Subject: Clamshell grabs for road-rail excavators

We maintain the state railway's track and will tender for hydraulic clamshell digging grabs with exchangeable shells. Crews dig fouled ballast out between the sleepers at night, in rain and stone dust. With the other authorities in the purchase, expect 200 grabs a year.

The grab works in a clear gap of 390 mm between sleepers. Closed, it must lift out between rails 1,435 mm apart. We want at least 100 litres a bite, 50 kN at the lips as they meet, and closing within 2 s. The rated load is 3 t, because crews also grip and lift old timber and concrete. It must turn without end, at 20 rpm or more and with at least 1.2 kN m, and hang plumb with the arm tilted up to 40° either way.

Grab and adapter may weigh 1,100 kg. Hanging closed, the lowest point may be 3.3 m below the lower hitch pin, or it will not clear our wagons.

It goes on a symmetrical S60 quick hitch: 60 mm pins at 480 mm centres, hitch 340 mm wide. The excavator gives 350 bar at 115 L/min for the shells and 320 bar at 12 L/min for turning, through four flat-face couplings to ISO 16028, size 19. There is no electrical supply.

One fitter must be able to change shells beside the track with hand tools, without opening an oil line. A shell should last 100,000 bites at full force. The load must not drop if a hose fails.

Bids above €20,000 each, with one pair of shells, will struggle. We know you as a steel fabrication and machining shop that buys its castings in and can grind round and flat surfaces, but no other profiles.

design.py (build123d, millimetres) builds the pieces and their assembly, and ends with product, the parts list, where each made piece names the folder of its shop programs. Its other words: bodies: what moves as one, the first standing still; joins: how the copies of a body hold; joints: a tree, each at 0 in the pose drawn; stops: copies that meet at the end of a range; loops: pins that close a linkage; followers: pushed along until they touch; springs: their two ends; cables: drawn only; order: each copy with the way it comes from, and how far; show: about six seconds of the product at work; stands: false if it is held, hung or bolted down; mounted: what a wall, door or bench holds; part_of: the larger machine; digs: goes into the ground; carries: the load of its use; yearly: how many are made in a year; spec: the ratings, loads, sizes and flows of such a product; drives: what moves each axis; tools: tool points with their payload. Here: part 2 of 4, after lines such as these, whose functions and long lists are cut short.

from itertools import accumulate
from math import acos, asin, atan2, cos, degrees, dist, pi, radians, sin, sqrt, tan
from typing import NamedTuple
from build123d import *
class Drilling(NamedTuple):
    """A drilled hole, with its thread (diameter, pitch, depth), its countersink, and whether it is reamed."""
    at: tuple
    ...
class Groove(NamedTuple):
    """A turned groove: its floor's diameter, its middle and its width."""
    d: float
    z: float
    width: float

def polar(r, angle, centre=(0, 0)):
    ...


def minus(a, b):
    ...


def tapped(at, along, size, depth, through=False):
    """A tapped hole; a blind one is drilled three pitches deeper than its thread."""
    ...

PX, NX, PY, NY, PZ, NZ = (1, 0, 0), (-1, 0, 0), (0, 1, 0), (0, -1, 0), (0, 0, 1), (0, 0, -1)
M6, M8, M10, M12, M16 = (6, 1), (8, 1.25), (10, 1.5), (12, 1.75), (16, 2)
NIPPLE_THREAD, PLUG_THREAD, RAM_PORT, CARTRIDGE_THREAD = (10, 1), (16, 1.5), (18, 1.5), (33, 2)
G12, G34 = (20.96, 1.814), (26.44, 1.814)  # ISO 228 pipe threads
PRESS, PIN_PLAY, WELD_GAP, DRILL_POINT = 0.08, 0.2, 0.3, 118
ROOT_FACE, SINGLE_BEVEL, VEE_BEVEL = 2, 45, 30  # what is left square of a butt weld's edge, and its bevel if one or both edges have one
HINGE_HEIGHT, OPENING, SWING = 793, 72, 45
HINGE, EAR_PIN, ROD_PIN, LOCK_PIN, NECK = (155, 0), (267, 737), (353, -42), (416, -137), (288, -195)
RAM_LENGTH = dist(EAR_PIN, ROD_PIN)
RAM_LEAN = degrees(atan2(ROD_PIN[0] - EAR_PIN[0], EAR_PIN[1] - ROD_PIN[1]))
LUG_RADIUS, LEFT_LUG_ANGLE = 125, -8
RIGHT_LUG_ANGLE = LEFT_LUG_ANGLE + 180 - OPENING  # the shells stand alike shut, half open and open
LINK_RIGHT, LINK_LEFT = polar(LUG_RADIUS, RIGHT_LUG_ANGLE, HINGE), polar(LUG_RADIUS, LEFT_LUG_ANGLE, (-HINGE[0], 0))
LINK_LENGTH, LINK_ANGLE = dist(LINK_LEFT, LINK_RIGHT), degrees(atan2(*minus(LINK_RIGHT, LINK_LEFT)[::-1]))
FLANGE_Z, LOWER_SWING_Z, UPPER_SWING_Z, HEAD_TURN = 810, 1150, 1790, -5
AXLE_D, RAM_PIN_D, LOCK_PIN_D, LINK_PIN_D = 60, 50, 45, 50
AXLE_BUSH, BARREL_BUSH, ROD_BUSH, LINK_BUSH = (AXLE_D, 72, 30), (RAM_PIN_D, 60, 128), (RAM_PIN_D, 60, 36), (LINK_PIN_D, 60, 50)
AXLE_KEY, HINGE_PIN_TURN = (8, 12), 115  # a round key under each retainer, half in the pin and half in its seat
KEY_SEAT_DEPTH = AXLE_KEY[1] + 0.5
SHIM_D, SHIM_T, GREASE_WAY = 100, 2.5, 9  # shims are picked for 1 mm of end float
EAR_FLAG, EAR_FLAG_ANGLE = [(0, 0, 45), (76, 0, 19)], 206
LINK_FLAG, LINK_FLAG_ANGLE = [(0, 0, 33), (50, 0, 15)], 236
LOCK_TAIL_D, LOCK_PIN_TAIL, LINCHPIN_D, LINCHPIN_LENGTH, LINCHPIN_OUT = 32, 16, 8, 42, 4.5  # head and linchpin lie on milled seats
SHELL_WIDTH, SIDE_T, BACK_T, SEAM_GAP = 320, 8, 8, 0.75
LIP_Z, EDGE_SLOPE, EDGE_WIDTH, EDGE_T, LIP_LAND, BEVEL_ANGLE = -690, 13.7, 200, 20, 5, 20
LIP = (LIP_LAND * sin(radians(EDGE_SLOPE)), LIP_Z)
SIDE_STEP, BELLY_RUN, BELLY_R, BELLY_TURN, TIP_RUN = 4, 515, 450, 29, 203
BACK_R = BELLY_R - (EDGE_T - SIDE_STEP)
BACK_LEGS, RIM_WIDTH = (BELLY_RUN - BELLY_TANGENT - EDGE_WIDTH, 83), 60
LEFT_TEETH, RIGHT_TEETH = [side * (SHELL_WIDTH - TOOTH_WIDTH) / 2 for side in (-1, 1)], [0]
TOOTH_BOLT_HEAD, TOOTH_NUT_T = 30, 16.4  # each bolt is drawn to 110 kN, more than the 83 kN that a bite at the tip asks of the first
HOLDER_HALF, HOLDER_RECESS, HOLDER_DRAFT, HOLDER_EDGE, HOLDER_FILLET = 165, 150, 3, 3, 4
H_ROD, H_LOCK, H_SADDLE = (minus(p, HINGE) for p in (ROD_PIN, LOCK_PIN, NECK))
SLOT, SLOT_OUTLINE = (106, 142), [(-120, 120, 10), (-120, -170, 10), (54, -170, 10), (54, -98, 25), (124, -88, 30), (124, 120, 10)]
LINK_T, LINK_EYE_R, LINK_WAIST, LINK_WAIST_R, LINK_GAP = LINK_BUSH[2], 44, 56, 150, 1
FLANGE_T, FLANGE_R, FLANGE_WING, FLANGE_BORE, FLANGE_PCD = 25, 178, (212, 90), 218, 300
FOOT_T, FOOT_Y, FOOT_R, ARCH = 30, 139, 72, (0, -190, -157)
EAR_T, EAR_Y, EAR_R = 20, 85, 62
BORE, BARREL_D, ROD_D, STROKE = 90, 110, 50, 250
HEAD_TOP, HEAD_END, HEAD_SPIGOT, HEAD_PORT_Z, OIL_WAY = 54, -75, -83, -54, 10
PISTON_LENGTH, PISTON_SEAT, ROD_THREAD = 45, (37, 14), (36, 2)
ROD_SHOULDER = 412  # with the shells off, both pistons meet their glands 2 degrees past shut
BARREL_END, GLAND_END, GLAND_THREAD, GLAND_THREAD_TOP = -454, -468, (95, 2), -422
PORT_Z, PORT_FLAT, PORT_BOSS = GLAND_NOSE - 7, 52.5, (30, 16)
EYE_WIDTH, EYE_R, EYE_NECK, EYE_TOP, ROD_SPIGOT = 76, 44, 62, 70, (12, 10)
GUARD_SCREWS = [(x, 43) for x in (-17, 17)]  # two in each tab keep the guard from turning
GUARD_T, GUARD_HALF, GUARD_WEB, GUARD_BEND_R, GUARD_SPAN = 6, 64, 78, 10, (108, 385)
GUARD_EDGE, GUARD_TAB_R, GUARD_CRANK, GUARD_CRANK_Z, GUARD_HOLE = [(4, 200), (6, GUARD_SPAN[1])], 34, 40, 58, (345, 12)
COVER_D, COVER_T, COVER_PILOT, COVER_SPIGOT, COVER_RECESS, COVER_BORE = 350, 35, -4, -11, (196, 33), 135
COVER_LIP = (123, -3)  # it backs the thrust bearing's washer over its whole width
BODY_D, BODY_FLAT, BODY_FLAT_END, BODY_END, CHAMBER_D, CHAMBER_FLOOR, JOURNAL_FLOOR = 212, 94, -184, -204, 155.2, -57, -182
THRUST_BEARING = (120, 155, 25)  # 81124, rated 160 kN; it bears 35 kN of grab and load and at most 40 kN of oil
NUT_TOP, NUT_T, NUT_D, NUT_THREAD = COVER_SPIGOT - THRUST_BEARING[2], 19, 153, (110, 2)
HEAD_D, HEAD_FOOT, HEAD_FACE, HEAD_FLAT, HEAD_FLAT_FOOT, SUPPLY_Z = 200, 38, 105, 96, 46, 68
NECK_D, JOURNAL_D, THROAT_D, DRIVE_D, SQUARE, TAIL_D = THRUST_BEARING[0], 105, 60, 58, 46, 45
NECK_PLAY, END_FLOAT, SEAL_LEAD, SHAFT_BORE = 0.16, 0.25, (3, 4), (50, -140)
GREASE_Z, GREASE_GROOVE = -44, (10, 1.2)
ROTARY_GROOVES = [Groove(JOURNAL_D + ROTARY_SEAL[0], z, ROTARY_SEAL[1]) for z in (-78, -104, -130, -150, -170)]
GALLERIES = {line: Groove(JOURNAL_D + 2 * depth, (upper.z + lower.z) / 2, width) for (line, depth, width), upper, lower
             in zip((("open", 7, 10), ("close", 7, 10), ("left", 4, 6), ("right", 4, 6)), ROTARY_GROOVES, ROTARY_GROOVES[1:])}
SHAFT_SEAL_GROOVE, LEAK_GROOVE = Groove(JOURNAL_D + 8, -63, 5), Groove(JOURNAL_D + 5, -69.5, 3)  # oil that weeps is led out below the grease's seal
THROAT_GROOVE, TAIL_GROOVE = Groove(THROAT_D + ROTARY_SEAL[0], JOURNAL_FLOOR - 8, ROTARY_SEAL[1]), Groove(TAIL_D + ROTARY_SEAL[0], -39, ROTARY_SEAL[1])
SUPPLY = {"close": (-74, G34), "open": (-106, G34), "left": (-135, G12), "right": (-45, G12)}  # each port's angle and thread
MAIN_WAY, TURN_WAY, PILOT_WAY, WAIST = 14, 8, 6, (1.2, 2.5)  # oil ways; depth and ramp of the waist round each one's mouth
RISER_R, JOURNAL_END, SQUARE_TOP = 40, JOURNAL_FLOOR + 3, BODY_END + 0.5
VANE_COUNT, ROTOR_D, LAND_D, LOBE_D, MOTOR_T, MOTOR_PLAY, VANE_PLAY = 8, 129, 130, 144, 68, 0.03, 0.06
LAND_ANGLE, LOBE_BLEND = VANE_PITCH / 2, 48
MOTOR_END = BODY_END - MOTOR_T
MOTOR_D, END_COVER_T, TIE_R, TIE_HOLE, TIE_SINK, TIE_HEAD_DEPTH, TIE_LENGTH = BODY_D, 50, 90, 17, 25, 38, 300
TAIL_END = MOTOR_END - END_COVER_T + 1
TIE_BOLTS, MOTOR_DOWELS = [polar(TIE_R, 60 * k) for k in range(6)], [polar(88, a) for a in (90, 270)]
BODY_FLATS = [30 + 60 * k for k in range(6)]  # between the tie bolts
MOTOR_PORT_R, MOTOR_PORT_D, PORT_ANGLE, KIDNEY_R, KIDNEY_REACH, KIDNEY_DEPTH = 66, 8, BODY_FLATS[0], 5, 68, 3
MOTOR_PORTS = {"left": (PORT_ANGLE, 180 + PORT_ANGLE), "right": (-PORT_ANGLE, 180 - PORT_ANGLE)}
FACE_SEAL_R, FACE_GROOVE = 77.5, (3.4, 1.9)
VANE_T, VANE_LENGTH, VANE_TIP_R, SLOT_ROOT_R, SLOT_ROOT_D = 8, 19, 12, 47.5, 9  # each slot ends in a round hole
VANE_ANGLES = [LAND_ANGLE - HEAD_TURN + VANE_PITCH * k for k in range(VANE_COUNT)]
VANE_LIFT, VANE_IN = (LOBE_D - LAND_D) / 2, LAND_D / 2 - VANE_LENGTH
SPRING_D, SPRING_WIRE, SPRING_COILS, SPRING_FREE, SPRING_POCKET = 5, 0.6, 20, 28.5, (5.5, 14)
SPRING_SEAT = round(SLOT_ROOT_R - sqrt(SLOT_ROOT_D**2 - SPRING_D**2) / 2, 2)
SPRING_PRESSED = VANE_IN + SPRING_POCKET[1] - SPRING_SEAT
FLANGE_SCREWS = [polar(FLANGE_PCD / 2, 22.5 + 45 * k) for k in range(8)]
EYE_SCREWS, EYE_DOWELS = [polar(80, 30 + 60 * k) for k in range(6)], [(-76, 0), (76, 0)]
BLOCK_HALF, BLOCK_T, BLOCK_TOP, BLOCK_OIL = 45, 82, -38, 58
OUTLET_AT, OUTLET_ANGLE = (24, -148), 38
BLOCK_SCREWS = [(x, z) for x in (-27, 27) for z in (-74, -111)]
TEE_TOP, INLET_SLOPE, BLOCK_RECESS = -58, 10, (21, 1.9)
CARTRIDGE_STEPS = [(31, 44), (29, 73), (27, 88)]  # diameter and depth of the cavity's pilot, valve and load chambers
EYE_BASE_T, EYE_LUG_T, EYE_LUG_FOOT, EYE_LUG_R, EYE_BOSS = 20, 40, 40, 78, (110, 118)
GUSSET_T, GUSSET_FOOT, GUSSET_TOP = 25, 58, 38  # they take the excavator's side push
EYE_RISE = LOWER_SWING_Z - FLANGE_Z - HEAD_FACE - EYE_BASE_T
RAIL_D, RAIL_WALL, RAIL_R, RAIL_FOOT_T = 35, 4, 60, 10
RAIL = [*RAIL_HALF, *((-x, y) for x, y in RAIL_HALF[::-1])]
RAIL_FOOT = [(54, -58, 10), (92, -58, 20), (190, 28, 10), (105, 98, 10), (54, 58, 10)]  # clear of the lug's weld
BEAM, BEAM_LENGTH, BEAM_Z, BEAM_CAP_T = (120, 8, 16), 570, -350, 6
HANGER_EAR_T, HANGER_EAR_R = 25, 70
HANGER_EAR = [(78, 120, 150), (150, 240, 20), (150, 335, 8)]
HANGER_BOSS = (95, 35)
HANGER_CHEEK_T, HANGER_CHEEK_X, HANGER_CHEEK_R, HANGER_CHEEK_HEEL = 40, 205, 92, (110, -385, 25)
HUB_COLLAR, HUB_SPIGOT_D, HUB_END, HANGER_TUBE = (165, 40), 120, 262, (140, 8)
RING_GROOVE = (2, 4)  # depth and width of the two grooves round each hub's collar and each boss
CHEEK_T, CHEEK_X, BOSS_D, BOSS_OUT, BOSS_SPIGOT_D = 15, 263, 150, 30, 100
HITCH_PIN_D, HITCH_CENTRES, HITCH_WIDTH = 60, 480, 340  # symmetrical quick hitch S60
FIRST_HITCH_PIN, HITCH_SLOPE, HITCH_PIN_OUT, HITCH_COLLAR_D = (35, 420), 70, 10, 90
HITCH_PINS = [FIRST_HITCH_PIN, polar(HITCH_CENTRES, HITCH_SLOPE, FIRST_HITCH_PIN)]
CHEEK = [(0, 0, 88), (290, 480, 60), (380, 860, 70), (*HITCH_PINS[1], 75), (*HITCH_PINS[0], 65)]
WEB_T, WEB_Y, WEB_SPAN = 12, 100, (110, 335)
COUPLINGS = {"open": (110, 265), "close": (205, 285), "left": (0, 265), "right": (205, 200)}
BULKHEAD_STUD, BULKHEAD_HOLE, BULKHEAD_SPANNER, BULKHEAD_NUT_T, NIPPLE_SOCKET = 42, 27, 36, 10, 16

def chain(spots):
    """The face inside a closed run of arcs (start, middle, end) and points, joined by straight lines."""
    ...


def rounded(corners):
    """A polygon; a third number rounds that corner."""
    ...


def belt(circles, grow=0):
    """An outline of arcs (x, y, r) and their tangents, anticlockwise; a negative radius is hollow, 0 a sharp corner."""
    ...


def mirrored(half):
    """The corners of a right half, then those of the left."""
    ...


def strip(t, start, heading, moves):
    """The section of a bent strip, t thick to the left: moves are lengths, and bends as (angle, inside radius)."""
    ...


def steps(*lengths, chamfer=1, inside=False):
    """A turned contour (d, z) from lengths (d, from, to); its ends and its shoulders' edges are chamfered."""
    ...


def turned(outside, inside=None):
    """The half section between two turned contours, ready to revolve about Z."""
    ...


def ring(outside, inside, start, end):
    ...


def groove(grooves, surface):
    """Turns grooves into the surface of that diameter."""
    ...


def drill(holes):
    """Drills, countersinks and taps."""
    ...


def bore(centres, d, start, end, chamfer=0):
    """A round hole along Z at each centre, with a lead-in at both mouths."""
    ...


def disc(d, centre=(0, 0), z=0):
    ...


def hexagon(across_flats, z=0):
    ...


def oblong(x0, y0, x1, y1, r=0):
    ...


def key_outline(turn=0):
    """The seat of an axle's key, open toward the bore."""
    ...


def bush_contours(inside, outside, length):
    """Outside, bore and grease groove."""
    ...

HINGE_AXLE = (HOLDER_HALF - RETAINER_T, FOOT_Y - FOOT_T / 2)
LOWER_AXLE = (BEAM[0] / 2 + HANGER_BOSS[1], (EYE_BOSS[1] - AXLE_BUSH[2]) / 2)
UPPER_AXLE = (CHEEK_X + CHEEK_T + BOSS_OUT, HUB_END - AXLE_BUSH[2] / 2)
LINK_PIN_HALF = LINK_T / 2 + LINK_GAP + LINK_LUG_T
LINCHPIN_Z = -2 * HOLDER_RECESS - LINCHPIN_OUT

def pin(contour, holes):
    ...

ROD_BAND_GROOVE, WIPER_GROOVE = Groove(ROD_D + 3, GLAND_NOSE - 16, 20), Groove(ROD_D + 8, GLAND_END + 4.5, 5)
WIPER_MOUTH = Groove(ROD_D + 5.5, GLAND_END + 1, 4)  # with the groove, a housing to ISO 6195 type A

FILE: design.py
# The piston, z from the rod's shoulder; it is tightened to 1100 N m, 200 kN, which the oil never lifts
PISTON_OUTSIDE = steps((BORE - 0.6, 0, PISTON_LENGTH))
PISTON_INSIDE = steps((PISTON_SEAT[0], 0, PISTON_SEAT[1] + 1), (ROD_THREAD[0], PISTON_SEAT[1] + 1, PISTON_LENGTH), chamfer=0.6, inside=True)
PISTON_SEAL_GROOVE = Groove(BORE - 15.5, PISTON_LENGTH / 2, 6.3)  # ISO 7425-1
PISTON_BAND_GROOVES = [Groove(BORE - 3, PISTON_LENGTH / 2 + z, 10) for z in (-12.5, 12.5)]
PISTON_RING_GROOVE = Groove(PISTON_SEAT[0] + 4, 9, 3.3)
PISTON_HOLES = [Drilling((*polar(31, 45 + 90 * k), PISTON_LENGTH), NZ, 10, 12) for k in range(4)]  # for a pin socket
PISTON_LOCK = tapped((PISTON_BAND_GROOVES[1].d / 2, 0, PISTON_BAND_GROOVES[1].z), NX, M8, 27, through=True)  # the guide band covers its screw


def make_piston():
    with BuildPart() as piston:
        revolve(turned(PISTON_OUTSIDE, PISTON_INSIDE))
        groove([PISTON_SEAL_GROOVE, *PISTON_BAND_GROOVES], BORE)
        groove([PISTON_RING_GROOVE], PISTON_SEAT[0])
        drill([*PISTON_HOLES, PISTON_LOCK])
    return piston.part


ROD_END, ROD_THREAD_FOOT, ROD_GROUND_D, ROD_SEAT_D = ROD_SHOULDER + PISTON_LENGTH - 1, ROD_SHOULDER + PISTON_SEAT[1], ROD_D - 0.05, PISTON_SEAT[0] - 0.08
ROD_ROOT_D = ROD_SPIGOT[0] + 2 * ROOT_FACE
ROD_WELD = (ROD_D - ROD_ROOT_D) / 2  # bevelled down to the pilot, so that the weld to the eye fills the section
ROD_CONTOUR = [*steps((ROD_SPIGOT[0] - 0.1, EYE_TOP - ROD_SPIGOT[1], EYE_TOP))[:2], (ROD_SPIGOT[0] - 0.1, EYE_TOP), (ROD_ROOT_D, EYE_TOP), (ROD_GROUND_D, EYE_TOP + ROD_WELD),
               (ROD_GROUND_D, ROD_SHOULDER - 3), (ROD_D - 1.6, ROD_SHOULDER), (ROD_SEAT_D, ROD_SHOULDER), (ROD_SEAT_D, ROD_THREAD_FOOT - 1), (ROD_THREAD[0], ROD_THREAD_FOOT),
               *steps((ROD_THREAD[0], ROD_THREAD_FOOT, ROD_END), chamfer=1.5)[2:]]
ROD_RELIEF = Groove(ROD_THREAD[0] - 3, ROD_THREAD_FOOT + 2, 4)  # a full round


def make_piston_rod():
    with BuildPart() as rod:
        revolve(turned(ROD_CONTOUR))
        with Locations((0, 0, ROD_RELIEF.z)):
            Torus((ROD_RELIEF.d + ROD_RELIEF.width) / 2, ROD_RELIEF.width / 2, mode=Mode.SUBTRACT)
    return rod.part


EYE_HOLES = [Drilling((0, EYE_TOP, EYE_WIDTH / 2), NY, ROD_SPIGOT[0], ROD_SPIGOT[1] + 2),
             Drilling((-EYE_R, 0, EYE_WIDTH / 2), PX, 4, EYE_R - ROD_BUSH[1] / 2 + 1), Drilling((-EYE_R, 0, EYE_WIDTH / 2), PX, 9, 11, (*NIPPLE_THREAD, 8)),
             *(tapped((*at, face), along, M8, 16) for face, along in ((EYE_WIDTH, NZ), (0, PZ)) for at in GUARD_SCREWS)]


def make_rod_eye():
    with BuildPart() as eye:
        extrude(belt([(0, 0, EYE_R), (EYE_NECK / 2 + 40, 62, -40), (EYE_NECK / 2, EYE_TOP, 0), (-EYE_NECK / 2, EYE_TOP, 0), (-EYE_NECK / 2 - 40, 62, -40)]), EYE_WIDTH)
        bore([(0, 0)], ROD_BUSH[1], 0, EYE_WIDTH, 1)
        drill(EYE_HOLES)
    return eye.part


# The rod guard lies on its web: Y along the rod, Z toward the ram's axis
GUARD_BEND = GUARD_BEND_R + GUARD_T
GUARD_OFFSET = GUARD_HALF - GUARD_T - EYE_WIDTH / 2
GUARD_CRANK_RUN = (GUARD_OFFSET - (2 * GUARD_BEND_R + GUARD_T) * (1 - cos(radians(GUARD_CRANK)))) / sin(radians(GUARD_CRANK))
GUARD_CRANK_TOP = GUARD_CRANK_Z + (2 * GUARD_BEND_R + GUARD_T) * sin(radians(GUARD_CRANK)) + GUARD_CRANK_RUN * cos(radians(GUARD_CRANK))
GUARD_HOLES = [Drilling((side * (EYE_WIDTH / 2 + GUARD_T), z, GUARD_WEB + x), (-side, 0, 0), 9, GUARD_T, sink=17.92) for side in (-1, 1) for x, z in GUARD_SCREWS]


def guard_flange():
    """A flange's outline above the crank, as (along the rod, off the web)."""
    low, high = GUARD_WEB - GUARD_TAB_R, GUARD_WEB + GUARD_TAB_R
    return [(GUARD_CRANK_TOP, high), (GUARD_CRANK_TOP, low), (GUARD_SPAN[0], low), (GUARD_SPAN[0], GUARD_BEND), (GUARD_SPAN[1], GUARD_BEND),
            (GUARD_SPAN[1], GUARD_WEB - GUARD_EDGE[1][0], 12), (GUARD_EDGE[0][1], GUARD_WEB - GUARD_EDGE[0][0], 100), (GUARD_SPAN[0], high)]


def guard_tab():
    """A tab's outline below the crank."""
    return belt([(GUARD_CRANK_Z, GUARD_WEB - GUARD_TAB_R, 0), (GUARD_CRANK_Z, GUARD_WEB + GUARD_TAB_R, 0), (0, GUARD_WEB, GUARD_TAB_R)])


def make_rod_guard():
    channel = strip(GUARD_T, (0, 0), 0, [GUARD_HALF - GUARD_BEND, (90, GUARD_BEND_R)])
    crank = strip(GUARD_T, (EYE_WIDTH / 2 + GUARD_T, GUARD_CRANK_Z), 90, [(-GUARD_CRANK, GUARD_BEND_R), GUARD_CRANK_RUN, (GUARD_CRANK, GUARD_BEND_R)])
    with BuildPart() as guard:
        extrude(Plane.XZ.offset(-GUARD_SPAN[1]) * channel, GUARD_SPAN[1] - GUARD_SPAN[0])
        extrude(Plane.YZ.offset(GUARD_HALF) * rounded(guard_flange()), -GUARD_T)
        extrude(Pos(0, 0, GUARD_WEB) * crank, GUARD_TAB_R, both=True)
        extrude(Plane.YZ.offset(EYE_WIDTH / 2) * guard_tab(), GUARD_T)
        mirror(about=Plane.YZ)
        extrude(Plane.YZ * disc(RAM_PIN_D + 0.5, (0, GUARD_WEB)), GUARD_HALF, both=True, mode=Mode.SUBTRACT)
        bore([(0, GUARD_HOLE[0])], GUARD_HOLE[1], 0, GUARD_T)
        drill(GUARD_HOLES)
    return guard.part


# ---- Rotator

def radial(r, angle, z):
    """A point on a round face, and the way from it to the axis."""
    return (*polar(r, angle), z), (*polar(-1, angle), 0)


def seal_lead(d, z):
    """The cone by which a diameter that begins at z enters its seal."""
    return [(d - SEAL_LEAD[0], z), (d, z + SEAL_LEAD[1])]


JOURNAL_TURNED, THROAT_TURNED, TAIL_TURNED = JOURNAL_D - PIN_PLAY, THROAT_D - PIN_PLAY, TAIL_D - NECK_PLAY  # hardened and ground where the seals run
SHAFT_CONTOUR = [*seal_lead(TAIL_TURNED, TAIL_END), (TAIL_TURNED, MOTOR_END), *seal_lead(DRIVE_D, MOTOR_END), (DRIVE_D, SQUARE_TOP), (THROAT_TURNED, SQUARE_TOP + SEAL_LEAD[1]),
                 (THROAT_TURNED, JOURNAL_END), *seal_lead(JOURNAL_TURNED, JOURNAL_END), (JOURNAL_TURNED, CHAMBER_FLOOR + 1),
                 *steps((NUT_THREAD[0], CHAMBER_FLOOR + 1, NUT_TOP), (NECK_D - NECK_PLAY, NUT_TOP, HEAD_FOOT), (HEAD_D, HEAD_FOOT, HEAD_FACE), chamfer=1.5)]
SHAFT_RELIEF = Groove(NUT_THREAD[0] - 3, NUT_TOP - 2, 4)
WAYS = {line: MAIN_WAY if size == G34 else TURN_WAY for line, (_, size) in SUPPLY.items()}
# Each oil way opens in a waist with ramped flanks, so that no seal is pushed over a hole's edge.
WAISTS = [[(JOURNAL_TURNED - 2 * depth, GALLERIES[line].z + side * ((d + 1) / 2 + run)) for side, depth, run in ((-1, 0, WAIST[1]), (-1, WAIST[0], 0), (1, WAIST[0], 0), (1, 0, WAIST[1]))] for line, d in WAYS.items()]
SHAFT_FACE_HOLES = [*(tapped((x, y, HEAD_FACE), NZ, M16, 23) for x, y in EYE_SCREWS), *(Drilling((x, y, HEAD_FACE), NZ, 16, 24, reamed=True) for x, y in EYE_DOWELS)]
RISER_ENDS = [((*polar(RISER_R, angle), z), along) for z, along in ((HEAD_FACE, NZ), (JOURNAL_END, PZ)) for angle, _ in SUPPLY.values()]  # drilled from both ends, and plugged
SHAFT_OIL_HOLES = [*(Drilling(*end, PLUG_THREAD[0] - PLUG_THREAD[1], (HEAD_FACE - JOURNAL_END) / 2 + 1, (*PLUG_THREAD, 13)) for end in RISER_ENDS),
                   *(hole for line, (angle, size) in SUPPLY.items() for hole in (
                       tapped(*radial(HEAD_FLAT, angle, SUPPLY_Z), size, 17), Drilling(*radial(HEAD_FLAT, angle, SUPPLY_Z), max(WAYS[line], OIL_WAY), HEAD_FLAT - RISER_R),
                       Drilling(*radial(JOURNAL_TURNED / 2 - WAIST[0], angle, GALLERIES[line].z), WAYS[line], JOURNAL_D / 2 - WAIST[0] - RISER_R)))]


def drive_square(play=0, corner_r=6):
    """The square that carries the motor's torque; its corners point between the vanes."""
    half = (SQUARE - play) / 2
    return Rot(0, 0, -HEAD_TURN) * oblong(-half, -half, half, half, corner_r)


def make_rotator_shaft():
    flats = Pos(0, 0, MOTOR_END) * (disc(JOURNAL_D) - drive_square(PIN_PLAY, 0))
    with BuildPart() as shaft:
        revolve(turned(SHAFT_CONTOUR))
        bore([(0, 0)], *SHAFT_BORE, HEAD_FACE)
        groove([SHAFT_RELIEF], NUT_THREAD[0])
        for waist in WAISTS:
            revolve(turned(waist, [(JOURNAL_D + 2, waist[0][1]), (JOURNAL_D + 2, waist[-1][1])]), mode=Mode.SUBTRACT)
        for angle, *_ in SUPPLY.values():
            extrude(Rot(0, 0, angle) * Pos(0, 0, HEAD_FLAT_FOOT) * oblong(HEAD_FLAT, -50, HEAD_D, 50), HEAD_FACE, mode=Mode.SUBTRACT)
        extrude(flats, SQUARE_TOP - MOTOR_END, mode=Mode.SUBTRACT)
        drill([*SHAFT_FACE_HOLES, *SHAFT_OIL_HOLES])
    return shaft.part


COVER_OUTSIDE = [*steps((CHAMBER_D - 0.06, COVER_SPIGOT, COVER_PILOT), (FLANGE_BORE - 0.4, COVER_PILOT, 0), (COVER_D, 0, COVER_T))[:-2], (COVER_D, COVER_T - 4), (COVER_D - 8, COVER_T)]
COVER_INSIDE = steps((COVER_LIP[0], COVER_SPIGOT, COVER_LIP[1]), (COVER_BORE, COVER_LIP[1], COVER_RECESS[1]), (COVER_RECESS[0], COVER_RECESS[1], COVER_T), chamfer=0.5, inside=True)
COVER_RING_GROOVE = Groove(CHAMBER_D - 4, COVER_SPIGOT + 3.7, 3.3)
COVER_HOLES = [tapped((x, y, COVER_PILOT), PZ, M16, 24) for x, y in TIE_BOLTS]
COVER_SCREW_HOLE, COVER_SCREW_SINK, COVER_SCREW_SEAT = 17.5, 26, COVER_T - 17


def make_rotator_cover():
    with BuildPart() as cover:
        revolve(turned(COVER_OUTSIDE, COVER_INSIDE))
        groove([COVER_RING_GROOVE], CHAMBER_D)
        bore(FLANGE_SCREWS, COVER_SCREW_HOLE, 0, COVER_T)
        bore(FLANGE_SCREWS, COVER_SCREW_SINK, COVER_SCREW_SEAT, COVER_T)
        drill(COVER_HOLES)
    return cover.part


NECK_BUSH_FOOT, NECK_BUSH_TOP, NECK_COLLAR_D = COVER_LIP[1] + 1, HEAD_FOOT - END_FLOAT, COVER_BORE + 25
NECK_BUSH_OUTSIDE = steps((COVER_BORE + PRESS, NECK_BUSH_FOOT, COVER_RECESS[1]), (NECK_COLLAR_D, COVER_RECESS[1], NECK_BUSH_TOP), chamfer=0.8)
NECK_BUSH_INSIDE = steps((NECK_D, NECK_BUSH_FOOT, NECK_BUSH_TOP), inside=True)
GREASE_GROOVE_R = NECK_D / 2 + GREASE_GROOVE[1] - GREASE_GROOVE[0] / 2


def make_neck_bush():
    """Grease rises from the thrust bearing through two grooves, crosses the collar and leaves under the dirt seal."""
    width, depth = GREASE_GROOVE
    with BuildPart() as sleeve:
        revolve(turned(NECK_BUSH_OUTSIDE, NECK_BUSH_INSIDE))
        bore([(side * GREASE_GROOVE_R, 0) for side in (-1, 1)], width, NECK_BUSH_FOOT, NECK_BUSH_TOP)
        extrude(Pos(0, 0, NECK_BUSH_TOP) * oblong(-NECK_COLLAR_D, -width / 2, NECK_COLLAR_D, width / 2), -depth, mode=Mode.SUBTRACT)
    return sleeve.part


NUT_OUTSIDE, NUT_INSIDE = steps((NUT_D, -NUT_T, 0)), steps((NUT_THREAD[0], -NUT_T, 0), inside=True)
NUT_SCREW_AT = radial(NUT_D / 2, 0, -NUT_T / 2 - 1.5)
NUT_HOLES = [tapped(*NUT_SCREW_AT, M8, 23, through=True), *(Drilling((*polar(65, a), -NUT_T), PZ, 8, 8) for a in (45, 135, 225, 315))]


def make_shaft_nut():
    with BuildPart() as nut:
        revolve(turned(NUT_OUTSIDE, NUT_INSIDE))
        drill(NUT_HOLES)
    return nut.part


def inlet_z(line, y):
    """The height of a way to the valve block, which rises from its gallery, at y from the axis."""
    return GALLERIES[line].z + (y - GALLERIES[line].d / 2) * tan(radians(INLET_SLOPE))


VALVE_WAYS = {"close": MAIN_WAY, "open": PILOT_WAY}
BODY_OUTSIDE = steps((BODY_D, BODY_END, COVER_PILOT))
BODY_INSIDE = steps((THROAT_D, BODY_END, JOURNAL_FLOOR), (JOURNAL_D, JOURNAL_FLOOR, CHAMBER_FLOOR), (CHAMBER_D, CHAMBER_FLOOR, COVER_PILOT), inside=True)
BODY_GROOVES = [SHAFT_SEAL_GROOVE, LEAK_GROOVE, *ROTARY_GROOVES, *GALLERIES.values()]
BODY_FACE_HOLES = [*(Drilling((x, y, BODY_END), PZ, 10, 14, reamed=True) for x, y in MOTOR_DOWELS),
                   *(Drilling((*polar(MOTOR_PORT_R, a), BODY_END), PZ, MOTOR_PORT_D, GALLERIES[line].z - BODY_END + 2) for line, angles in MOTOR_PORTS.items() for a in angles)]
BODY_PLUGS = [radial(BODY_FLAT, a, GALLERIES[line].z) for line, angles in MOTOR_PORTS.items() for a in angles]
BODY_NIPPLE = Drilling(*radial(BODY_FLAT, 90, GREASE_Z), GREASE_WAY, BODY_FLAT - CHAMBER_D / 2 + 1, (*NIPPLE_THREAD, 9))  # reached through the column's rear window
BODY_DRAINS = [Drilling(*radial(BODY_FLAT, 150, LEAK_GROOVE.z), 4, BODY_FLAT - LEAK_GROOVE.d / 2 + 0.5), Drilling(*radial(BODY_FLAT, 90, JOURNAL_FLOOR + 3.5), 6, BODY_FLAT - JOURNAL_D / 2 + 1)]
BODY_CROSS_HOLES = [*(hole for spot in BODY_PLUGS for hole in (Drilling(*spot, TURN_WAY, BODY_FLAT - GALLERIES["left"].d / 2 + 1), tapped(*spot, PLUG_THREAD, 13))),
                    *(Drilling((0, -BODY_FLAT, inlet_z(line, BODY_FLAT)), (0, *polar(1, -INLET_SLOPE)), d, BODY_FLAT - GALLERIES[line].d / 2 + 2) for line, d in VALVE_WAYS.items()),
                    Drilling(*radial(BODY_FLAT, 90, GALLERIES["open"].z), MAIN_WAY, BODY_FLAT - GALLERIES["open"].d / 2 + 1.5), BODY_NIPPLE, *BODY_DRAINS,
                    *(tapped((x, side * BODY_FLAT, z), (0, -side, 0), M10, 16) for x, z in BLOCK_SCREWS for side in (-1, 1))]


def kidney_corners(land, side):
    """The corners' centres of the pocket along one ramp. It joins the vane's root to the port from the ramp's start to its end, so the oil
    presses no vane there; on the dwells the root is shut, and fills with the higher pressure along the vane's unloaded flank."""
    start, end, root = LAND_ANGLE, 90 - LAND_ANGLE, SLOT_ROOT_R
    inset = degrees(asin((KIDNEY_R + SLOT_ROOT_D / 2) / root))
    spots = [(root, start + inset), (LAND_D / 2, start + degrees(asin(KIDNEY_R / (LAND_D / 2)))), (KIDNEY_REACH, 45), (KIDNEY_REACH, end - degrees(asin(KIDNEY_R / KIDNEY_REACH))), (root, end - inset)]
    return [polar(r, land + side * a) for r, a in spots[::side]]


KIDNEYS = [(land, side) for land in (0, 180) for side in (-1, 1)]


def kidneys(z, depth):
    """The same four pockets face the rotor from both sides, which keeps it afloat."""
    for ramp in KIDNEYS:
        extrude(Pos(0, 0, z) * belt([(*c, KIDNEY_R) for c in kidney_corners(*ramp)]), depth, mode=Mode.SUBTRACT)


def make_rotator_body():
    with BuildPart() as body:
        revolve(turned(BODY_OUTSIDE, BODY_INSIDE))
        groove(BODY_GROOVES, JOURNAL_D)
        groove([THROAT_GROOVE], THROAT_D)
        for angle in BODY_FLATS:
            extrude(Rot(0, 0, angle) * oblong(BODY_FLAT, -BODY_D / 2, BODY_D, BODY_D / 2), BODY_FLAT_END, mode=Mode.SUBTRACT)
        bore(TIE_BOLTS, TIE_HOLE, BODY_END, COVER_PILOT)
        kidneys(BODY_END, KIDNEY_DEPTH)
        drill([*BODY_FACE_HOLES, *BODY_CROSS_HOLES])
    return body.part


def cam_outline():
    """Two lobes and two lands, all concentric, joined by straight ramps and their blends."""
    land, lobe = LAND_D / 2, LOBE_D / 2
    top = LAND_ANGLE + degrees(acos((land - LOBE_BLEND) / (lobe - LOBE_BLEND)))

    def arc(r, start, end, centre=(0, 0)):
        return tuple(polar(r, a, centre) for a in (start, (start + end) / 2, end))

    return chain([spot for a in (0, 180) for spot in (
        arc(LOBE_BLEND, a - top, a - LAND_ANGLE, polar(lobe - LOBE_BLEND, a - top)), arc(land, a - LAND_ANGLE, a + LAND_ANGLE),
        arc(LOBE_BLEND, a + LAND_ANGLE, a + top, polar(lobe - LOBE_BLEND, a + top)), arc(lobe, a + top, a + 180 - top))])


CAM_RING_OUTSIDE = steps((MOTOR_D, 0, MOTOR_T))
CAM_RING_HOLES = [*(Drilling((x, y, MOTOR_T), NZ, TIE_HOLE, MOTOR_T) for x, y in TIE_BOLTS), *(Drilling((x, y, MOTOR_T), NZ, 10, MOTOR_T, reamed=True) for x, y in MOTOR_DOWELS)]
MOTOR_DOWEL = (10, 90)


def make_cam_ring():
    # The track is cut to size in plate that is hard as sold, and polished, in place of hardening and cam grinding
    width, depth = FACE_GROOVE
    with BuildPart() as cam:
        revolve(turned(CAM_RING_OUTSIDE))
        extrude(cam_outline(), MOTOR_T, mode=Mode.SUBTRACT)
        for z in (0, MOTOR_T - depth):
            revolve(ring(2 * FACE_SEAL_R + width, 2 * FACE_SEAL_R - width, z, z + depth), mode=Mode.SUBTRACT)
        drill(CAM_RING_HOLES)
    return cam.part


ROTOR_T = MOTOR_T - MOTOR_PLAY
SLOT_ROOTS = [polar(SLOT_ROOT_R, angle) for angle in VANE_ANGLES]


def make_rotor():
    """It is case hardened, for the wear of its slots and the fatigue of their roots."""
    with BuildPart() as rotor:
        extrude(disc(ROTOR_D), ROTOR_T)
        bore(SLOT_ROOTS, SLOT_ROOT_D, 0, ROTOR_T)
        for angle in VANE_ANGLES:
            extrude(Rot(0, 0, angle) * oblong(SLOT_ROOT_R, -VANE_T / 2, ROTOR_D, VANE_T / 2), ROTOR_T, mode=Mode.SUBTRACT)
        extrude(drive_square(), ROTOR_T, mode=Mode.SUBTRACT)
    return rotor.part


def make_vane():
    half = (VANE_T - VANE_PLAY) / 2
    shoulder = VANE_LENGTH - VANE_TIP_R + sqrt(VANE_TIP_R**2 - half**2)
    with BuildPart() as vane:
        extrude(chain([((0, -half),), ((shoulder, -half), (VANE_LENGTH, 0), (shoulder, half)), ((0, half),)]), ROTOR_T)
        extrude(Plane.YZ * disc(SPRING_POCKET[0], (0, ROTOR_T / 2)), SPRING_POCKET[1], mode=Mode.SUBTRACT)
    return vane.part


def vane_spring(length):
    with BuildPart() as spring:
        revolve(ring(SPRING_D, SPRING_D - 2 * SPRING_WIRE, 0, length))
    return spring.part


def make_vane_spring():
    return vane_spring(SPRING_PRESSED + VANE_LIFT)


def make_pressed_vane_spring():
    """The same spring, under a vane that stands on a land."""
    return vane_spring(SPRING_PRESSED)


TAIL_BUSH, TAIL_BUSH_TOP, END_COVER_RECESS = (TAIL_D, 53, 28), -2, 1.5  # it runs in the motor's oil
TAIL_BUSH_CONTOURS = bush_contours(*TAIL_BUSH)[:2]
END_COVER_OUTSIDE = steps((MOTOR_D, -END_COVER_T, 0))

END_COVER_INSIDE = steps((TAIL_D + 0.2, -END_COVER_T, TAIL_BUSH_TOP - TAIL_BUSH[2]), (TAIL_BUSH[1], TAIL_BUSH_TOP - TAIL_BUSH[2], -END_COVER_RECESS), (THROAT_D + 1, -END_COVER_RECESS, 0), chamfer=0.5, inside=True)
END_COVER_HOLES = [Drilling((x, y, 0), NZ, 10, 14, reamed=True) for x, y in MOTOR_DOWELS]


def make_end_cover():
    with BuildPart() as cover:
        revolve(turned(END_COVER_OUTSIDE, END_COVER_INSIDE))
        groove([TAIL_GROOVE], TAIL_D)
        bore(TIE_BOLTS, TIE_HOLE, -END_COVER_T, 0)
        bore(TIE_BOLTS, TIE_SINK, -END_COVER_T, TIE_HEAD_DEPTH - END_COVER_T)
        kidneys(0, -KIDNEY_DEPTH)
        drill(END_COVER_HOLES)
    return cover.part


def make_tail_bush():
    return sleeve(*TAIL_BUSH_CONTOURS)


# The two blocks: X across, Y up the rotator, Z out of its flat
OUTLETS = [((side * OUTLET_AT[0], OUTLET_AT[1], BLOCK_OIL), (*polar(1, 90 + side * OUTLET_ANGLE), 0)) for side in (1, -1)]
OUTLET_RUN = OUTLET_AT[0] / sin(radians(OUTLET_ANGLE))
TEE_Z = OUTLET_AT[1] + OUTLET_RUN * cos(radians(OUTLET_ANGLE))
OUTLET_HOLES = [hole for spot in OUTLETS for hole in (Drilling(*spot, OIL_WAY, OUTLET_RUN), tapped(*spot, RAM_PORT, 13))]
CARTRIDGE_AT, TEE_PLUG_AT = (((0, top, BLOCK_OIL), NY) for top in (BLOCK_TOP, TEE_TOP))
BLOCK_SCREW_HOLE, BLOCK_SCREW_SINK, BLOCK_SCREW_SEAT = 11, 18, BLOCK_T - 15
VALVE_SEATS, TEE_SEATS = [(0, inlet_z(line, BODY_FLAT)) for line in VALVE_WAYS], [(0, GALLERIES["open"].z)]
VALVE_HOLES = [*(Drilling((*seat, 0), (0, *polar(1, 90 - INLET_SLOPE)), d, BLOCK_OIL - 3) for seat, d in zip(VALVE_SEATS, VALVE_WAYS.values())), *OUTLET_HOLES]
TEE_HOLES = [Drilling((*TEE_SEATS[0], BLOCK_RECESS[1]), PZ, MAIN_WAY, BLOCK_OIL - BLOCK_RECESS[1]), Drilling(*TEE_PLUG_AT, PLUG_THREAD[0] - PLUG_THREAD[1], TEE_TOP - TEE_Z + 3, (*PLUG_THREAD, 13)), *OUTLET_HOLES]
CARTRIDGE_THREAD_DEPTH, CARTRIDGE_LEAD = 20, (0.8, 30)


def block_outline(top):
    outer = polar((BLOCK_HALF - OUTLET_AT[0]) / cos(radians(OUTLET_ANGLE)), OUTLET_ANGLE, OUTLET_AT)
    return rounded(mirrored([(*polar(-20, OUTLET_ANGLE, OUTLET_AT), 4), (*outer, 4), (BLOCK_HALF, top, 4)]))


def block(top, seats, holes):
    with BuildPart() as manifold:
        extrude(block_outline(top), BLOCK_T)
        bore(BLOCK_SCREWS, BLOCK_SCREW_HOLE, 0, BLOCK_T)
        bore(BLOCK_SCREWS, BLOCK_SCREW_SINK, BLOCK_SCREW_SEAT, BLOCK_T)
        bore(seats, BLOCK_RECESS[0], 0, BLOCK_RECESS[1])
        drill(holes)
    return manifold.part


def make_valve_block():
    """The cavity steps down past each inlet: each of the cartridge's seals has a land of its own, and passes no hole at its own size."""
    lead, slope = CARTRIDGE_LEAD
    rows = [(CARTRIDGE_THREAD[0], 0), (CARTRIDGE_THREAD[0], CARTRIDGE_THREAD_DEPTH), (CARTRIDGE_STEPS[0][0], CARTRIDGE_THREAD_DEPTH), CARTRIDGE_STEPS[0]]
    for (_, start), (d, end) in zip(CARTRIDGE_STEPS, CARTRIDGE_STEPS[1:]):
        rows += [(d + 2 * lead, start), (d, start + lead / tan(radians(slope))), (d, end)]
    with BuildPart() as manifold:
        add(block(BLOCK_TOP, VALVE_SEATS, VALVE_HOLES))
        revolve(Plane(CARTRIDGE_AT[0], z_dir=CARTRIDGE_AT[1]) * turned(rows), Axis(*CARTRIDGE_AT), mode=Mode.SUBTRACT)
    return manifold.part


def make_tee_block():
    return block(TEE_TOP, TEE_SEATS, TEE_HOLES)


# ---- Eye, hose guard, hanger and adapter

EYE_BASE_HOLES = [*(Drilling((x, y, EYE_BASE_T), NZ, 17.5, EYE_BASE_T) for x, y in EYE_SCREWS), *(Drilling((x, y, EYE_BASE_T), NZ, 16, EYE_BASE_T, reamed=True) for x, y in EYE_DOWELS)]


def make_eye_base():
    with BuildPart() as base:
        extrude(disc(HEAD_D), EYE_BASE_T)
        drill(EYE_BASE_HOLES)
    return base.part


def make_eye_lug():
    with BuildPart() as lug:
        extrude(belt([(-EYE_LUG_FOOT, -EYE_RISE, 0), (EYE_LUG_FOOT, -EYE_RISE, 0), (0, 0, EYE_LUG_R)]), EYE_LUG_T)
        bore([(0, 0)], EYE_BOSS[0] + WELD_GAP, 0, EYE_LUG_T)
    return lug.part


def make_eye_gusset():
    """It stands between the base and the boss, welded along its flanks; its inner corner is cut away for the lug's weld."""
    inner, top = EYE_LUG_T / 2, EYE_RISE - EYE_BOSS[0] / 2
    with BuildPart() as gusset:
        extrude(rounded([(inner + 12, 0), (GUSSET_FOOT, 0), (GUSSET_FOOT, 30, 60), (GUSSET_TOP, top), (inner, top), (inner, 12)]), GUSSET_T)
    return gusset.part


def sleeve(outside, inside, grooves=()):
    with BuildPart() as piece:
        revolve(turned(outside, inside))
        groove(grooves, max(outside)[0])
    return piece.part


def ring_grooves(d, start, length):
    return [Groove(d - 2 * RING_GROOVE[0], start + length * k / 3, RING_GROOVE[1]) for k in (1, 2)]


def keyed_boss(outside, inside, grooves=()):
    """An axle's seat, with the room for its key at the outer face."""
    with BuildPart() as boss:
        add(sleeve(outside, inside, grooves))
        extrude(Pos(0, 0, outside[-1][1]) * key_outline(), -KEY_SEAT_DEPTH, mode=Mode.SUBTRACT)
    return boss.part


EYE_BOSS_CONTOURS = steps((EYE_BOSS[0], 0, EYE_BOSS[1])), steps((AXLE_BUSH[1], 0, EYE_BOSS[1]), inside=True)


def make_eye_boss():
    return sleeve(*EYE_BOSS_CONTOURS)


def make_hose_guard():
    with BuildPart() as rail:
        with BuildLine() as path:
            FilletPolyline(*RAIL, radius=RAIL_R)
        with BuildSketch(Plane((*RAIL[0], 0), z_dir=(*minus(RAIL[1], RAIL[0]), 0))):
            Circle(RAIL_D / 2)
            Circle(RAIL_D / 2 - RAIL_WALL, mode=Mode.SUBTRACT)
        sweep(path=path.line)
    return rail.part


RAIL_FOOT_SCREWS = [p for p in EYE_SCREWS if p[0] > 1]


def make_guard_foot():
    with BuildPart() as foot:
        extrude(rounded(RAIL_FOOT), RAIL_FOOT_T)
        bore(RAIL_FOOT_SCREWS, 17.5, 0, RAIL_FOOT_T)
    return foot.part


def beam_outline(grow=0):
    half = BEAM[0] / 2 + grow
    return oblong(-half, -half, half, half, BEAM[2] + grow)


def make_hanger_beam():
    with BuildPart() as beam:
        extrude(beam_outline(), BEAM_LENGTH / 2, both=True)
        extrude(beam_outline(-BEAM[1]), BEAM_LENGTH / 2, both=True, mode=Mode.SUBTRACT)
    return beam.part


def make_beam_cap():
    with BuildPart() as cap:
        extrude(beam_outline(-BEAM[1] / 2), BEAM_CAP_T)
        bore([(0, -42)], 8, 0, BEAM_CAP_T)  # vent and drain
    return cap.part


def make_hanger_ear():
    with BuildPart() as ear:
        extrude(rounded(mirrored([(HANGER_EAR_R, 0), *HANGER_EAR])), HANGER_EAR_T)
        extrude(disc(2 * HANGER_EAR_R), HANGER_EAR_T)
        bore([(0, 0)], HANGER_BOSS[0] + WELD_GAP, 0, HANGER_EAR_T)
    return ear.part


HANGER_BOSS_CONTOURS = steps((HANGER_BOSS[0], 0, HANGER_BOSS[1]), chamfer=2), steps((AXLE_D, 0, HANGER_BOSS[1]), inside=True)


def make_hanger_boss():
    return keyed_boss(*HANGER_BOSS_CONTOURS)


def make_hanger_cheek():
    half = BEAM[0] / 2
    with BuildPart() as cheek:
        extrude(belt([(0, 0, HANGER_CHEEK_R), (-half + BEAM[2], BEAM_Z + half, 0), (half, BEAM_Z - half + BEAM[2], 0), HANGER_CHEEK_HEEL]), HANGER_CHEEK_T)
        bore([(0, 0)], HUB_SPIGOT_D + WELD_GAP, 0, HANGER_CHEEK_T)
        extrude(oblong(-2 * half, BEAM_Z - 2 * half, half, BEAM_Z + half, BEAM[2]), HANGER_CHEEK_T, mode=Mode.SUBTRACT)
    return cheek.part


HUB_START = HANGER_CHEEK_X - HUB_COLLAR[1]
HUB_CONTOURS = (steps((HUB_COLLAR[0], HUB_START, HANGER_CHEEK_X), (HUB_SPIGOT_D, HANGER_CHEEK_X, HUB_END), chamfer=3),
                steps((AXLE_BUSH[1], HUB_START, HUB_END), inside=True))
HUB_GROOVES = ring_grooves(HUB_COLLAR[0], HUB_START, HUB_COLLAR[1])


def make_hanger_hub():
    return sleeve(*HUB_CONTOURS, HUB_GROOVES)


def make_hanger_tube():
    with BuildPart() as tube:
        revolve(ring(HANGER_TUBE[0], HANGER_TUBE[0] - 2 * HANGER_TUBE[1], -HUB_START, HUB_START))
    return tube.part


def make_adapter_cheek():
    with BuildPart() as cheek:
        extrude(belt(CHEEK), CHEEK_T)
        bore([(0, 0)], BOSS_SPIGOT_D + WELD_GAP, 0, CHEEK_T)
        bore(HITCH_PINS, HITCH_PIN_D + WELD_GAP, 0, CHEEK_T)
    return cheek.part


BOSS_CONTOURS = steps((BOSS_SPIGOT_D, -CHEEK_T, 0), (BOSS_D, 0, BOSS_OUT), chamfer=2), steps((AXLE_D, -CHEEK_T, BOSS_OUT), inside=True)
BOSS_GROOVES = ring_grooves(BOSS_D, 0, BOSS_OUT)


def make_adapter_boss():
    return keyed_boss(*BOSS_CONTOURS, BOSS_GROOVES)


HITCH_PIN_HALF, HITCH_COLLAR_LENGTH = CHEEK_X + CHEEK_T + HITCH_PIN_OUT, CHEEK_X - HITCH_WIDTH / 2 - 0.5
HITCH_PIN_CONTOUR = steps((HITCH_PIN_D - 0.05, -HITCH_PIN_HALF, HITCH_PIN_HALF), chamfer=2)
HITCH_COLLAR_CONTOURS = steps((HITCH_COLLAR_D, 0, HITCH_COLLAR_LENGTH), chamfer=2), steps((HITCH_PIN_D + WELD_GAP, 0, HITCH_COLLAR_LENGTH), inside=True)


def make_hitch_pin():
    return pin(HITCH_PIN_CONTOUR, [])


def make_hitch_collar():
    """It carries the pin up to the hitch's flank, and centres the hitch."""
    return sleeve(*HITCH_COLLAR_CONTOURS)


def make_adapter_web():
    with BuildPart() as web:
        extrude(oblong(-CHEEK_X, WEB_SPAN[0], CHEEK_X, WEB_SPAN[1]), WEB_T)
        bore(COUPLINGS.values(), BULKHEAD_HOLE, 0, WEB_T)
    return web.part


# ---- Bought parts

def cap_screw(d, length):
    head, key = {10: (16, 8), 16: (24, 14)}[d]
    with BuildPart() as screw:
        revolve(turned([(d - 1.2, -length), (d, 0.6 - length), (d, 0), (head, 0), (head, 0.9 * d), (0.88 * head, d)]))
        extrude(hexagon(key, d), -0.55 * d, mode=Mode.SUBTRACT)
    return screw.part


def hex_bolt(d, length):
    spanner, height = {10: (16, 6.4), 12: (18, 7.5)}[d]
    with BuildPart() as bolt:
        revolve(turned([(d - 1.2, -length), (d, 0.6 - length), (d, 0)]))
        extrude(hexagon(spanner), height)
    return bolt.part


def countersunk_screw(d, length, head):
    with BuildPart() as screw:
        revolve(turned([(0.8 * d, -length), (d, 0.1 * d - length), (d, (d - head) / 2), (head, 0)]))
        extrude(hexagon({8: 5, 12: 8, 16: 10}[d]), -0.4 * d, mode=Mode.SUBTRACT)
    return screw.part


def socket_plug(d, length, key):
    with BuildPart() as plug:
        revolve(turned([(d - 1.2, -length), (d, 0.6 - length), (d, 0)]))
        extrude(hexagon(key), -4, mode=Mode.SUBTRACT)
    return plug.part


def make_lock_nut():
    with BuildPart() as nut:
        extrude(hexagon(24), 13)
        revolve(turned([(22.6, 13), (20, TOOTH_NUT_T)]))
        bore([(0, 0)], 16, 0, TOOTH_NUT_T)
    return nut.part


def dowel(d, length):
    return sleeve(steps((d, 0, length), chamfer=d / 10), None)


def o_ring(inside, cord):
    with BuildPart() as seal:
        Torus((inside + cord) / 2, cord / 2)
    return seal.part


def seal_ring(seat, face, squeeze, spare=0.2):
    """A seal or guide ring in its groove, standing squeeze into the face of diameter face."""
    half, way = seat.width / 2 - spare, 1 if face > seat.d else -1
    tip, edge = face + 2 * way * squeeze, face - way * 0.8
    with BuildPart() as seal:
        revolve(turned([(edge, -half), (tip, -half / 2), (tip, half / 2), (edge, half)], [(seat.d, -half), (seat.d, half)]))
    return seal.part


def make_wiper():
    """Its lip stands out of the gland; z from the gland's face."""
    low, high = (WIPER_GROOVE.z - GLAND_END + side * (WIPER_GROOVE.width / 2 - 0.2) for side in (-1, 1))
    with BuildPart() as wiper:
        revolve(turned([(ROD_D + 1.5, -1), (WIPER_MOUTH.d - 1, low), (WIPER_GROOVE.d, low), (WIPER_GROOVE.d, high)], [(ROD_D - 1.2, -1), (ROD_D - 1.2, 1), (ROD_D + 1, low + 1), (ROD_D + 1, high)]))
    return wiper.part


def make_dirt_seal():
    with BuildPart() as seal:
        height = HEAD_FOOT - COVER_RECESS[1]
        revolve(Plane.XZ * rounded([(COVER_RECESS[0] / 2 - x, z) for x, z in ((0, 0), (0, 2), (2, height + 1), (5, height + 1), (7, 2), (7, 0))]))
    return seal.part


def make_thrust_washer():
    """The housing washer of the thrust bearing."""
    return sleeve(steps((THRUST_BEARING[1], -7, 0), chamfer=0.6), steps((THRUST_BEARING[0] + 2, -7, 0), chamfer=0.6, inside=True))


def make_thrust_rollers():
    """The shaft washer, with the rollers in their cage."""
    inside, outside, height = THRUST_BEARING
    with BuildPart() as bearing:
        revolve(ring(outside - 1, inside, -height, 7 - height))
        revolve(ring(outside - 5, inside + 4, 7 - height, -7))
    return bearing.part


def make_grease_nipple():
    with BuildPart() as nipple:
        revolve(turned([(9, -5.5), (10, -5), (10, 0), (8, 0), (8, 5), (4.5, 7), (4.5, 9), (6.5, 10.5), (6.5, 11.5), (3.5, 13)]))
        extrude(hexagon(11), 4)
    return nipple.part


def make_linchpin():
    reach = LOCK_TAIL_D / 2
    with BuildPart() as linchpin:
        extrude(Plane.XZ.offset(-reach) * disc(LINCHPIN_D), LINCHPIN_LENGTH)
        extrude(Plane.XZ.offset(-reach) * oblong(-6, -4, 6, 10, 2), -12)
        add(make_linchpin_ring(), mode=Mode.SUBTRACT)
    return linchpin.part


def make_linchpin_ring():
    """It hinges in the linchpin's head and clips over the end of the change pin."""
    hinge, catch, r = LOCK_TAIL_D / 2 + 5, LOCK_TAIL_D / 2, 1.25
    with BuildPart() as wire:
        with Locations((0, (hinge - catch - r) / 2, 6)):
            Torus((hinge + catch + r) / 2, r)
    return wire.part


def hose_fitting(thread, stud, spanner, nut_top):
    """Stud, hexagon and union nut."""
    revolve(turned([(thread[0] - 2, -stud), (thread[0], 1 - stud), (thread[0], 0), (spanner - 4, 0), (spanner - 4, nut_top)]))
    extrude(hexagon(spanner), 0.3 * nut_top)
    extrude(hexagon(spanner, nut_top), -0.5 * nut_top)


def elbow(thread, stud, spanner, tube, reach, rise, ferrule):
    """Screws in along -Z; the hose leaves along +X."""
    bend = min(1.6 * tube, reach / 2)
    with BuildPart() as fitting:
        hose_fitting(thread, stud, spanner, min(55, reach - bend - 1))
        with BuildLine() as path:
            FilletPolyline((0, 0, -stud), (0, 0, reach), (rise, 0, reach), radius=bend)
        sweep(disc(tube, z=-stud), path.line)
        revolve(Plane((0, 0, reach), z_dir=PX) * turned(steps((ferrule, rise - 45, rise), chamfer=2)), Axis((0, 0, reach), PX))
        sweep(disc(tube - 5, z=-stud), path.line, mode=Mode.SUBTRACT)
    return fitting.part


def straight_fitting(thread, stud, spanner, length, ferrule, way):
    with BuildPart() as fitting:
        hose_fitting(thread, stud, spanner, length - 42)
        revolve(turned(steps((ferrule - 8, length - 42, length - 38), (ferrule, length - 38, length), chamfer=2)))
        bore([(0, 0)], way, -stud, length)
    return fitting.part


def make_bulkhead_nut():
    with BuildPart() as nut:
        extrude(hexagon(BULKHEAD_SPANNER), BULKHEAD_NUT_T)
        bore([(0, 0)], G34[0], 0, BULKHEAD_NUT_T)
    return nut.part


def make_coupler_nipple():
    """The excavator's hose plugs on to its nose; z from the floor of its threaded socket."""
    with BuildPart() as nipple:
        extrude(hexagon(BULKHEAD_SPANNER, -NIPPLE_SOCKET), 30)
        revolve(turned(steps((38, 14, 42), (30, 42, 66))))
        groove([Groove(27, 52, 5)], 30)
        bore([(0, 0)], G34[0], -NIPPLE_SOCKET, 0)
        bore([(0, 0)], MAIN_WAY, 0, 66)
    return nipple.part


def make_check_valve():
    """The cartridge, sold with its seals: pilot port under the thread, valve port in the waist, load port in the nose. It works at any angle."""
    (_, pilot), (upper_d, waist), (lower_d, floor) = CARTRIDGE_STEPS
    nose, land, ports = 3 - floor, -pilot - 13, 7.5 - waist
    with BuildPart() as valve:
        revolve(turned(steps((lower_d - 0.05, nose, -waist), (20, -waist, land), (upper_d - 0.05, land, -pilot), (25, -pilot, -16), (CARTRIDGE_THREAD[0], -16, 0), (38, 0, 2), chamfer=0.5)))
        extrude(hexagon(32, 2), 8)
        bore([(0, 0)], MAIN_WAY, nose, land - 1)
        for plane in (Plane.XZ, Plane.YZ):
            extrude(plane * disc(9, (0, ports)), upper_d, both=True, mode=Mode.SUBTRACT)
    return valve.part


# ---- Where things stand

def upright(x, y, z, turn=0):
    """A flat piece's place: its X and Y along x and z, turned about its origin; it reaches from y toward the front."""
    return Pos(x, y, z) * Rot(90, 0, 0) * Rot(0, 0, turn)


def across(x, y, z):
    """A flat piece's place: its X and Y along y and z; it reaches from x to the right."""
    return Plane((x, y, z), x_dir=PY, z_dir=PX).location


def facing(at, along, x_dir=None):
    return Plane(at, x_dir=x_dir, z_dir=along).location


def out_of(at, along):
    """The place of a part that is screwed into a hole drilled at that spot."""
    return facing(at, tuple(-v for v in along))


def point(place, *local):
    return [round(v, 3) for v in (place * Pos(*local)).position]


def way(place, direction):
    return [round(v, 5) for v in (place * Pos(direction)).position - place.position]


HALF_TURN, FLIP = Rot(0, 0, 180), Rot(180, 0, 0)
CARRIER = Pos(0, 0, HINGE_HEIGHT)
SIDES = [CARRIER, CARRIER * HALF_TURN]  # right and left; also front and rear
ROTATOR = CARRIER * Pos(0, 0, FLANGE_Z)
HEAD = ROTATOR * Rot(0, 0, HEAD_TURN)
LOWER, UPPER = (HEAD * Pos(0, 0, z - FLANGE_Z) for z in (LOWER_SWING_Z, UPPER_SWING_Z))
HOLDERS = [side * upright(HINGE[0], 0, 0) for side in SIDES]
EDGES = [side * Pos(LIP[0], 0, LIP[1]) * Rot(0, -EDGE_SLOPE, 0) for side in SIDES]
BACKS = [edge * Pos(EDGE_WIDTH, 0, EDGE_T - BACK_T) for edge in EDGES]
BACK_TIP = Pos(BACK_LEGS[0], 0, BACK_R + BACK_T) * Rot(0, -BELLY_TURN, 0) * Pos(BACK_LEGS[1], 0, -BACK_R - BACK_T)
TEETH = [edge * Pos(0, y, 0) for edge, teeth in zip(EDGES, (RIGHT_TEETH, LEFT_TEETH)) for y in teeth]
BARRELS = [side * Pos(EAR_PIN[0], 0, EAR_PIN[1]) * Rot(0, -RAM_LEAN, 0) for side in SIDES]
RODS = [barrel * Pos(0, 0, -RAM_LENGTH) for barrel in BARRELS]
ROD_EYES = [rod * upright(0, EYE_WIDTH / 2, 0) for rod in RODS]
GUARDS = [rod * facing((GUARD_WEB, 0, 0), NX, NY) for rod in RODS]
PISTONS = [rod * Pos(0, 0, ROD_SHOULDER) for rod in RODS]
LUGS = [CARRIER * upright(side * HINGE[0], 0, 0, angle) for side, angle in ((1, RIGHT_LUG_ANGLE), (-1, LEFT_LUG_ANGLE))]
LINK = CARRIER * upright(LINK_LEFT[0], LINK_T / 2, LINK_LEFT[1], LINK_ANGLE)
LINK_PINS = [lug * Pos(LUG_RADIUS, 0, LINK_PIN_HALF) * Rot(0, 0, LINK_FLAG_ANGLE) for lug in LUGS]
EAR_PINS = [CARRIER * upright(side * EAR_PIN[0], -EAR_Y, EAR_PIN[1], angle) for side, angle in ((1, EAR_FLAG_ANGLE), (-1, 180 - EAR_FLAG_ANGLE))]
ROD_PINS = [holder * Pos(*H_ROD, HOLDER_RECESS) for holder in HOLDERS]
LOCK_PINS = [holder * Pos(*H_LOCK, HOLDER_RECESS) for holder in HOLDERS]
LINCHPINS = [place * Pos(0, 0, LINCHPIN_Z) * Rot(0, 180, 0) for place in LOCK_PINS]
AXLES = [*((holder * Rot(0, 0, HINGE_PIN_TURN), HINGE_AXLE) for holder in HOLDERS), (LOWER * upright(0, 0, 0), LOWER_AXLE), (UPPER * across(0, 0, 0), UPPER_AXLE)]
AXLE_ENDS = [place * end * Pos(0, 0, half) for place, (half, _) in AXLES for end in (Pos(), FLIP)]
AXLE_KEYS = [place * Pos(0, AXLE_D / 2, z) for place, (half, _) in AXLES for z in (half - AXLE_KEY[1], -half)]
AXLE_BUSHES = [place * end * Pos(0, 0, middle - AXLE_BUSH[2] / 2) for place, (_, middle) in AXLES for end in (Pos(), FLIP)]
SHIM_GAP = (SLOT[1] - SLOT[0] - FOOT_T) / 2 - SHIM_T
SHIMS = [holder * end * Pos(0, 0, y) for holder in HOLDERS for end in (Pos(), FLIP) for y in (SLOT[0] + SHIM_GAP / 2, FOOT_Y + SHIM_GAP / 2)]
VANES = [HEAD * Rot(0, 0, angle) * Pos(0, 0, MOTOR_END + MOTOR_PLAY / 2) for angle in VANE_ANGLES]
END_COVER = ROTATOR * Pos(0, 0, MOTOR_END)
SPRINGS = [vane * facing((SPRING_SEAT, 0, ROTOR_T / 2), PX) for vane in VANES]
BLOCKS = [ROTATOR * turn * upright(0, -BODY_FLAT, 0) for turn in (Pos(), HALF_TURN)]
EYE_BASE = HEAD * Pos(0, 0, HEAD_FACE)
RAIL_FEET = [EYE_BASE * Pos(0, 0, EYE_BASE_T), EYE_BASE * Pos(0, 0, EYE_BASE_T + RAIL_FOOT_T) * Rot(0, 180, 0)]
WEB = UPPER * upright(0, WEB_Y + WEB_T, 0)
BULKHEADS = [WEB * Pos(*at, 0) * FLIP for at in COUPLINGS.values()]  # on the web's back
SUPPLY_ELBOWS = {line: HEAD * facing((*polar(HEAD_FLAT, angle), SUPPLY_Z), (*polar(1, angle), 0), PZ) for line, (angle, *_) in SUPPLY.items()}
HOSE_ENDS = [block * out_of(*outlet) for block in BLOCKS for outlet in OUTLETS]  # front right, front left, rear left, rear right
PLUG_MOUTHS = [*(HEAD * out_of(*end) for end in RISER_ENDS), *(ROTATOR * out_of(*spot) for spot in BODY_PLUGS), BLOCKS[1] * out_of(*TEE_PLUG_AT)]
ELBOW_TURN = 20
HEAD_ELBOWS = [barrel * facing((-PORT_FLAT, 0, HEAD_PORT_Z), NX, (0, *polar(1, -90 - side * ELBOW_TURN))) for barrel, side in zip(BARRELS, (1, -1))]
ROD_END_ELBOWS = [barrel * facing((-PORT_FLAT - PORT_BOSS[1], 0, PORT_Z), NX, (0, *polar(1, 90 - side * ELBOW_TURN))) for barrel, side in zip(BARRELS, (1, -1))]
BOTH = (Pos(), HALF_TURN)

if __name__ == "__main__":
    def copies(piece, places):
        return [place * piece for place in places]

    assembly = Compound(children=[
        *copies(make_adapter_cheek(), [UPPER * across(x, 0, 0) for x in (CHEEK_X, -CHEEK_X - CHEEK_T)]),  # Adapter cheek
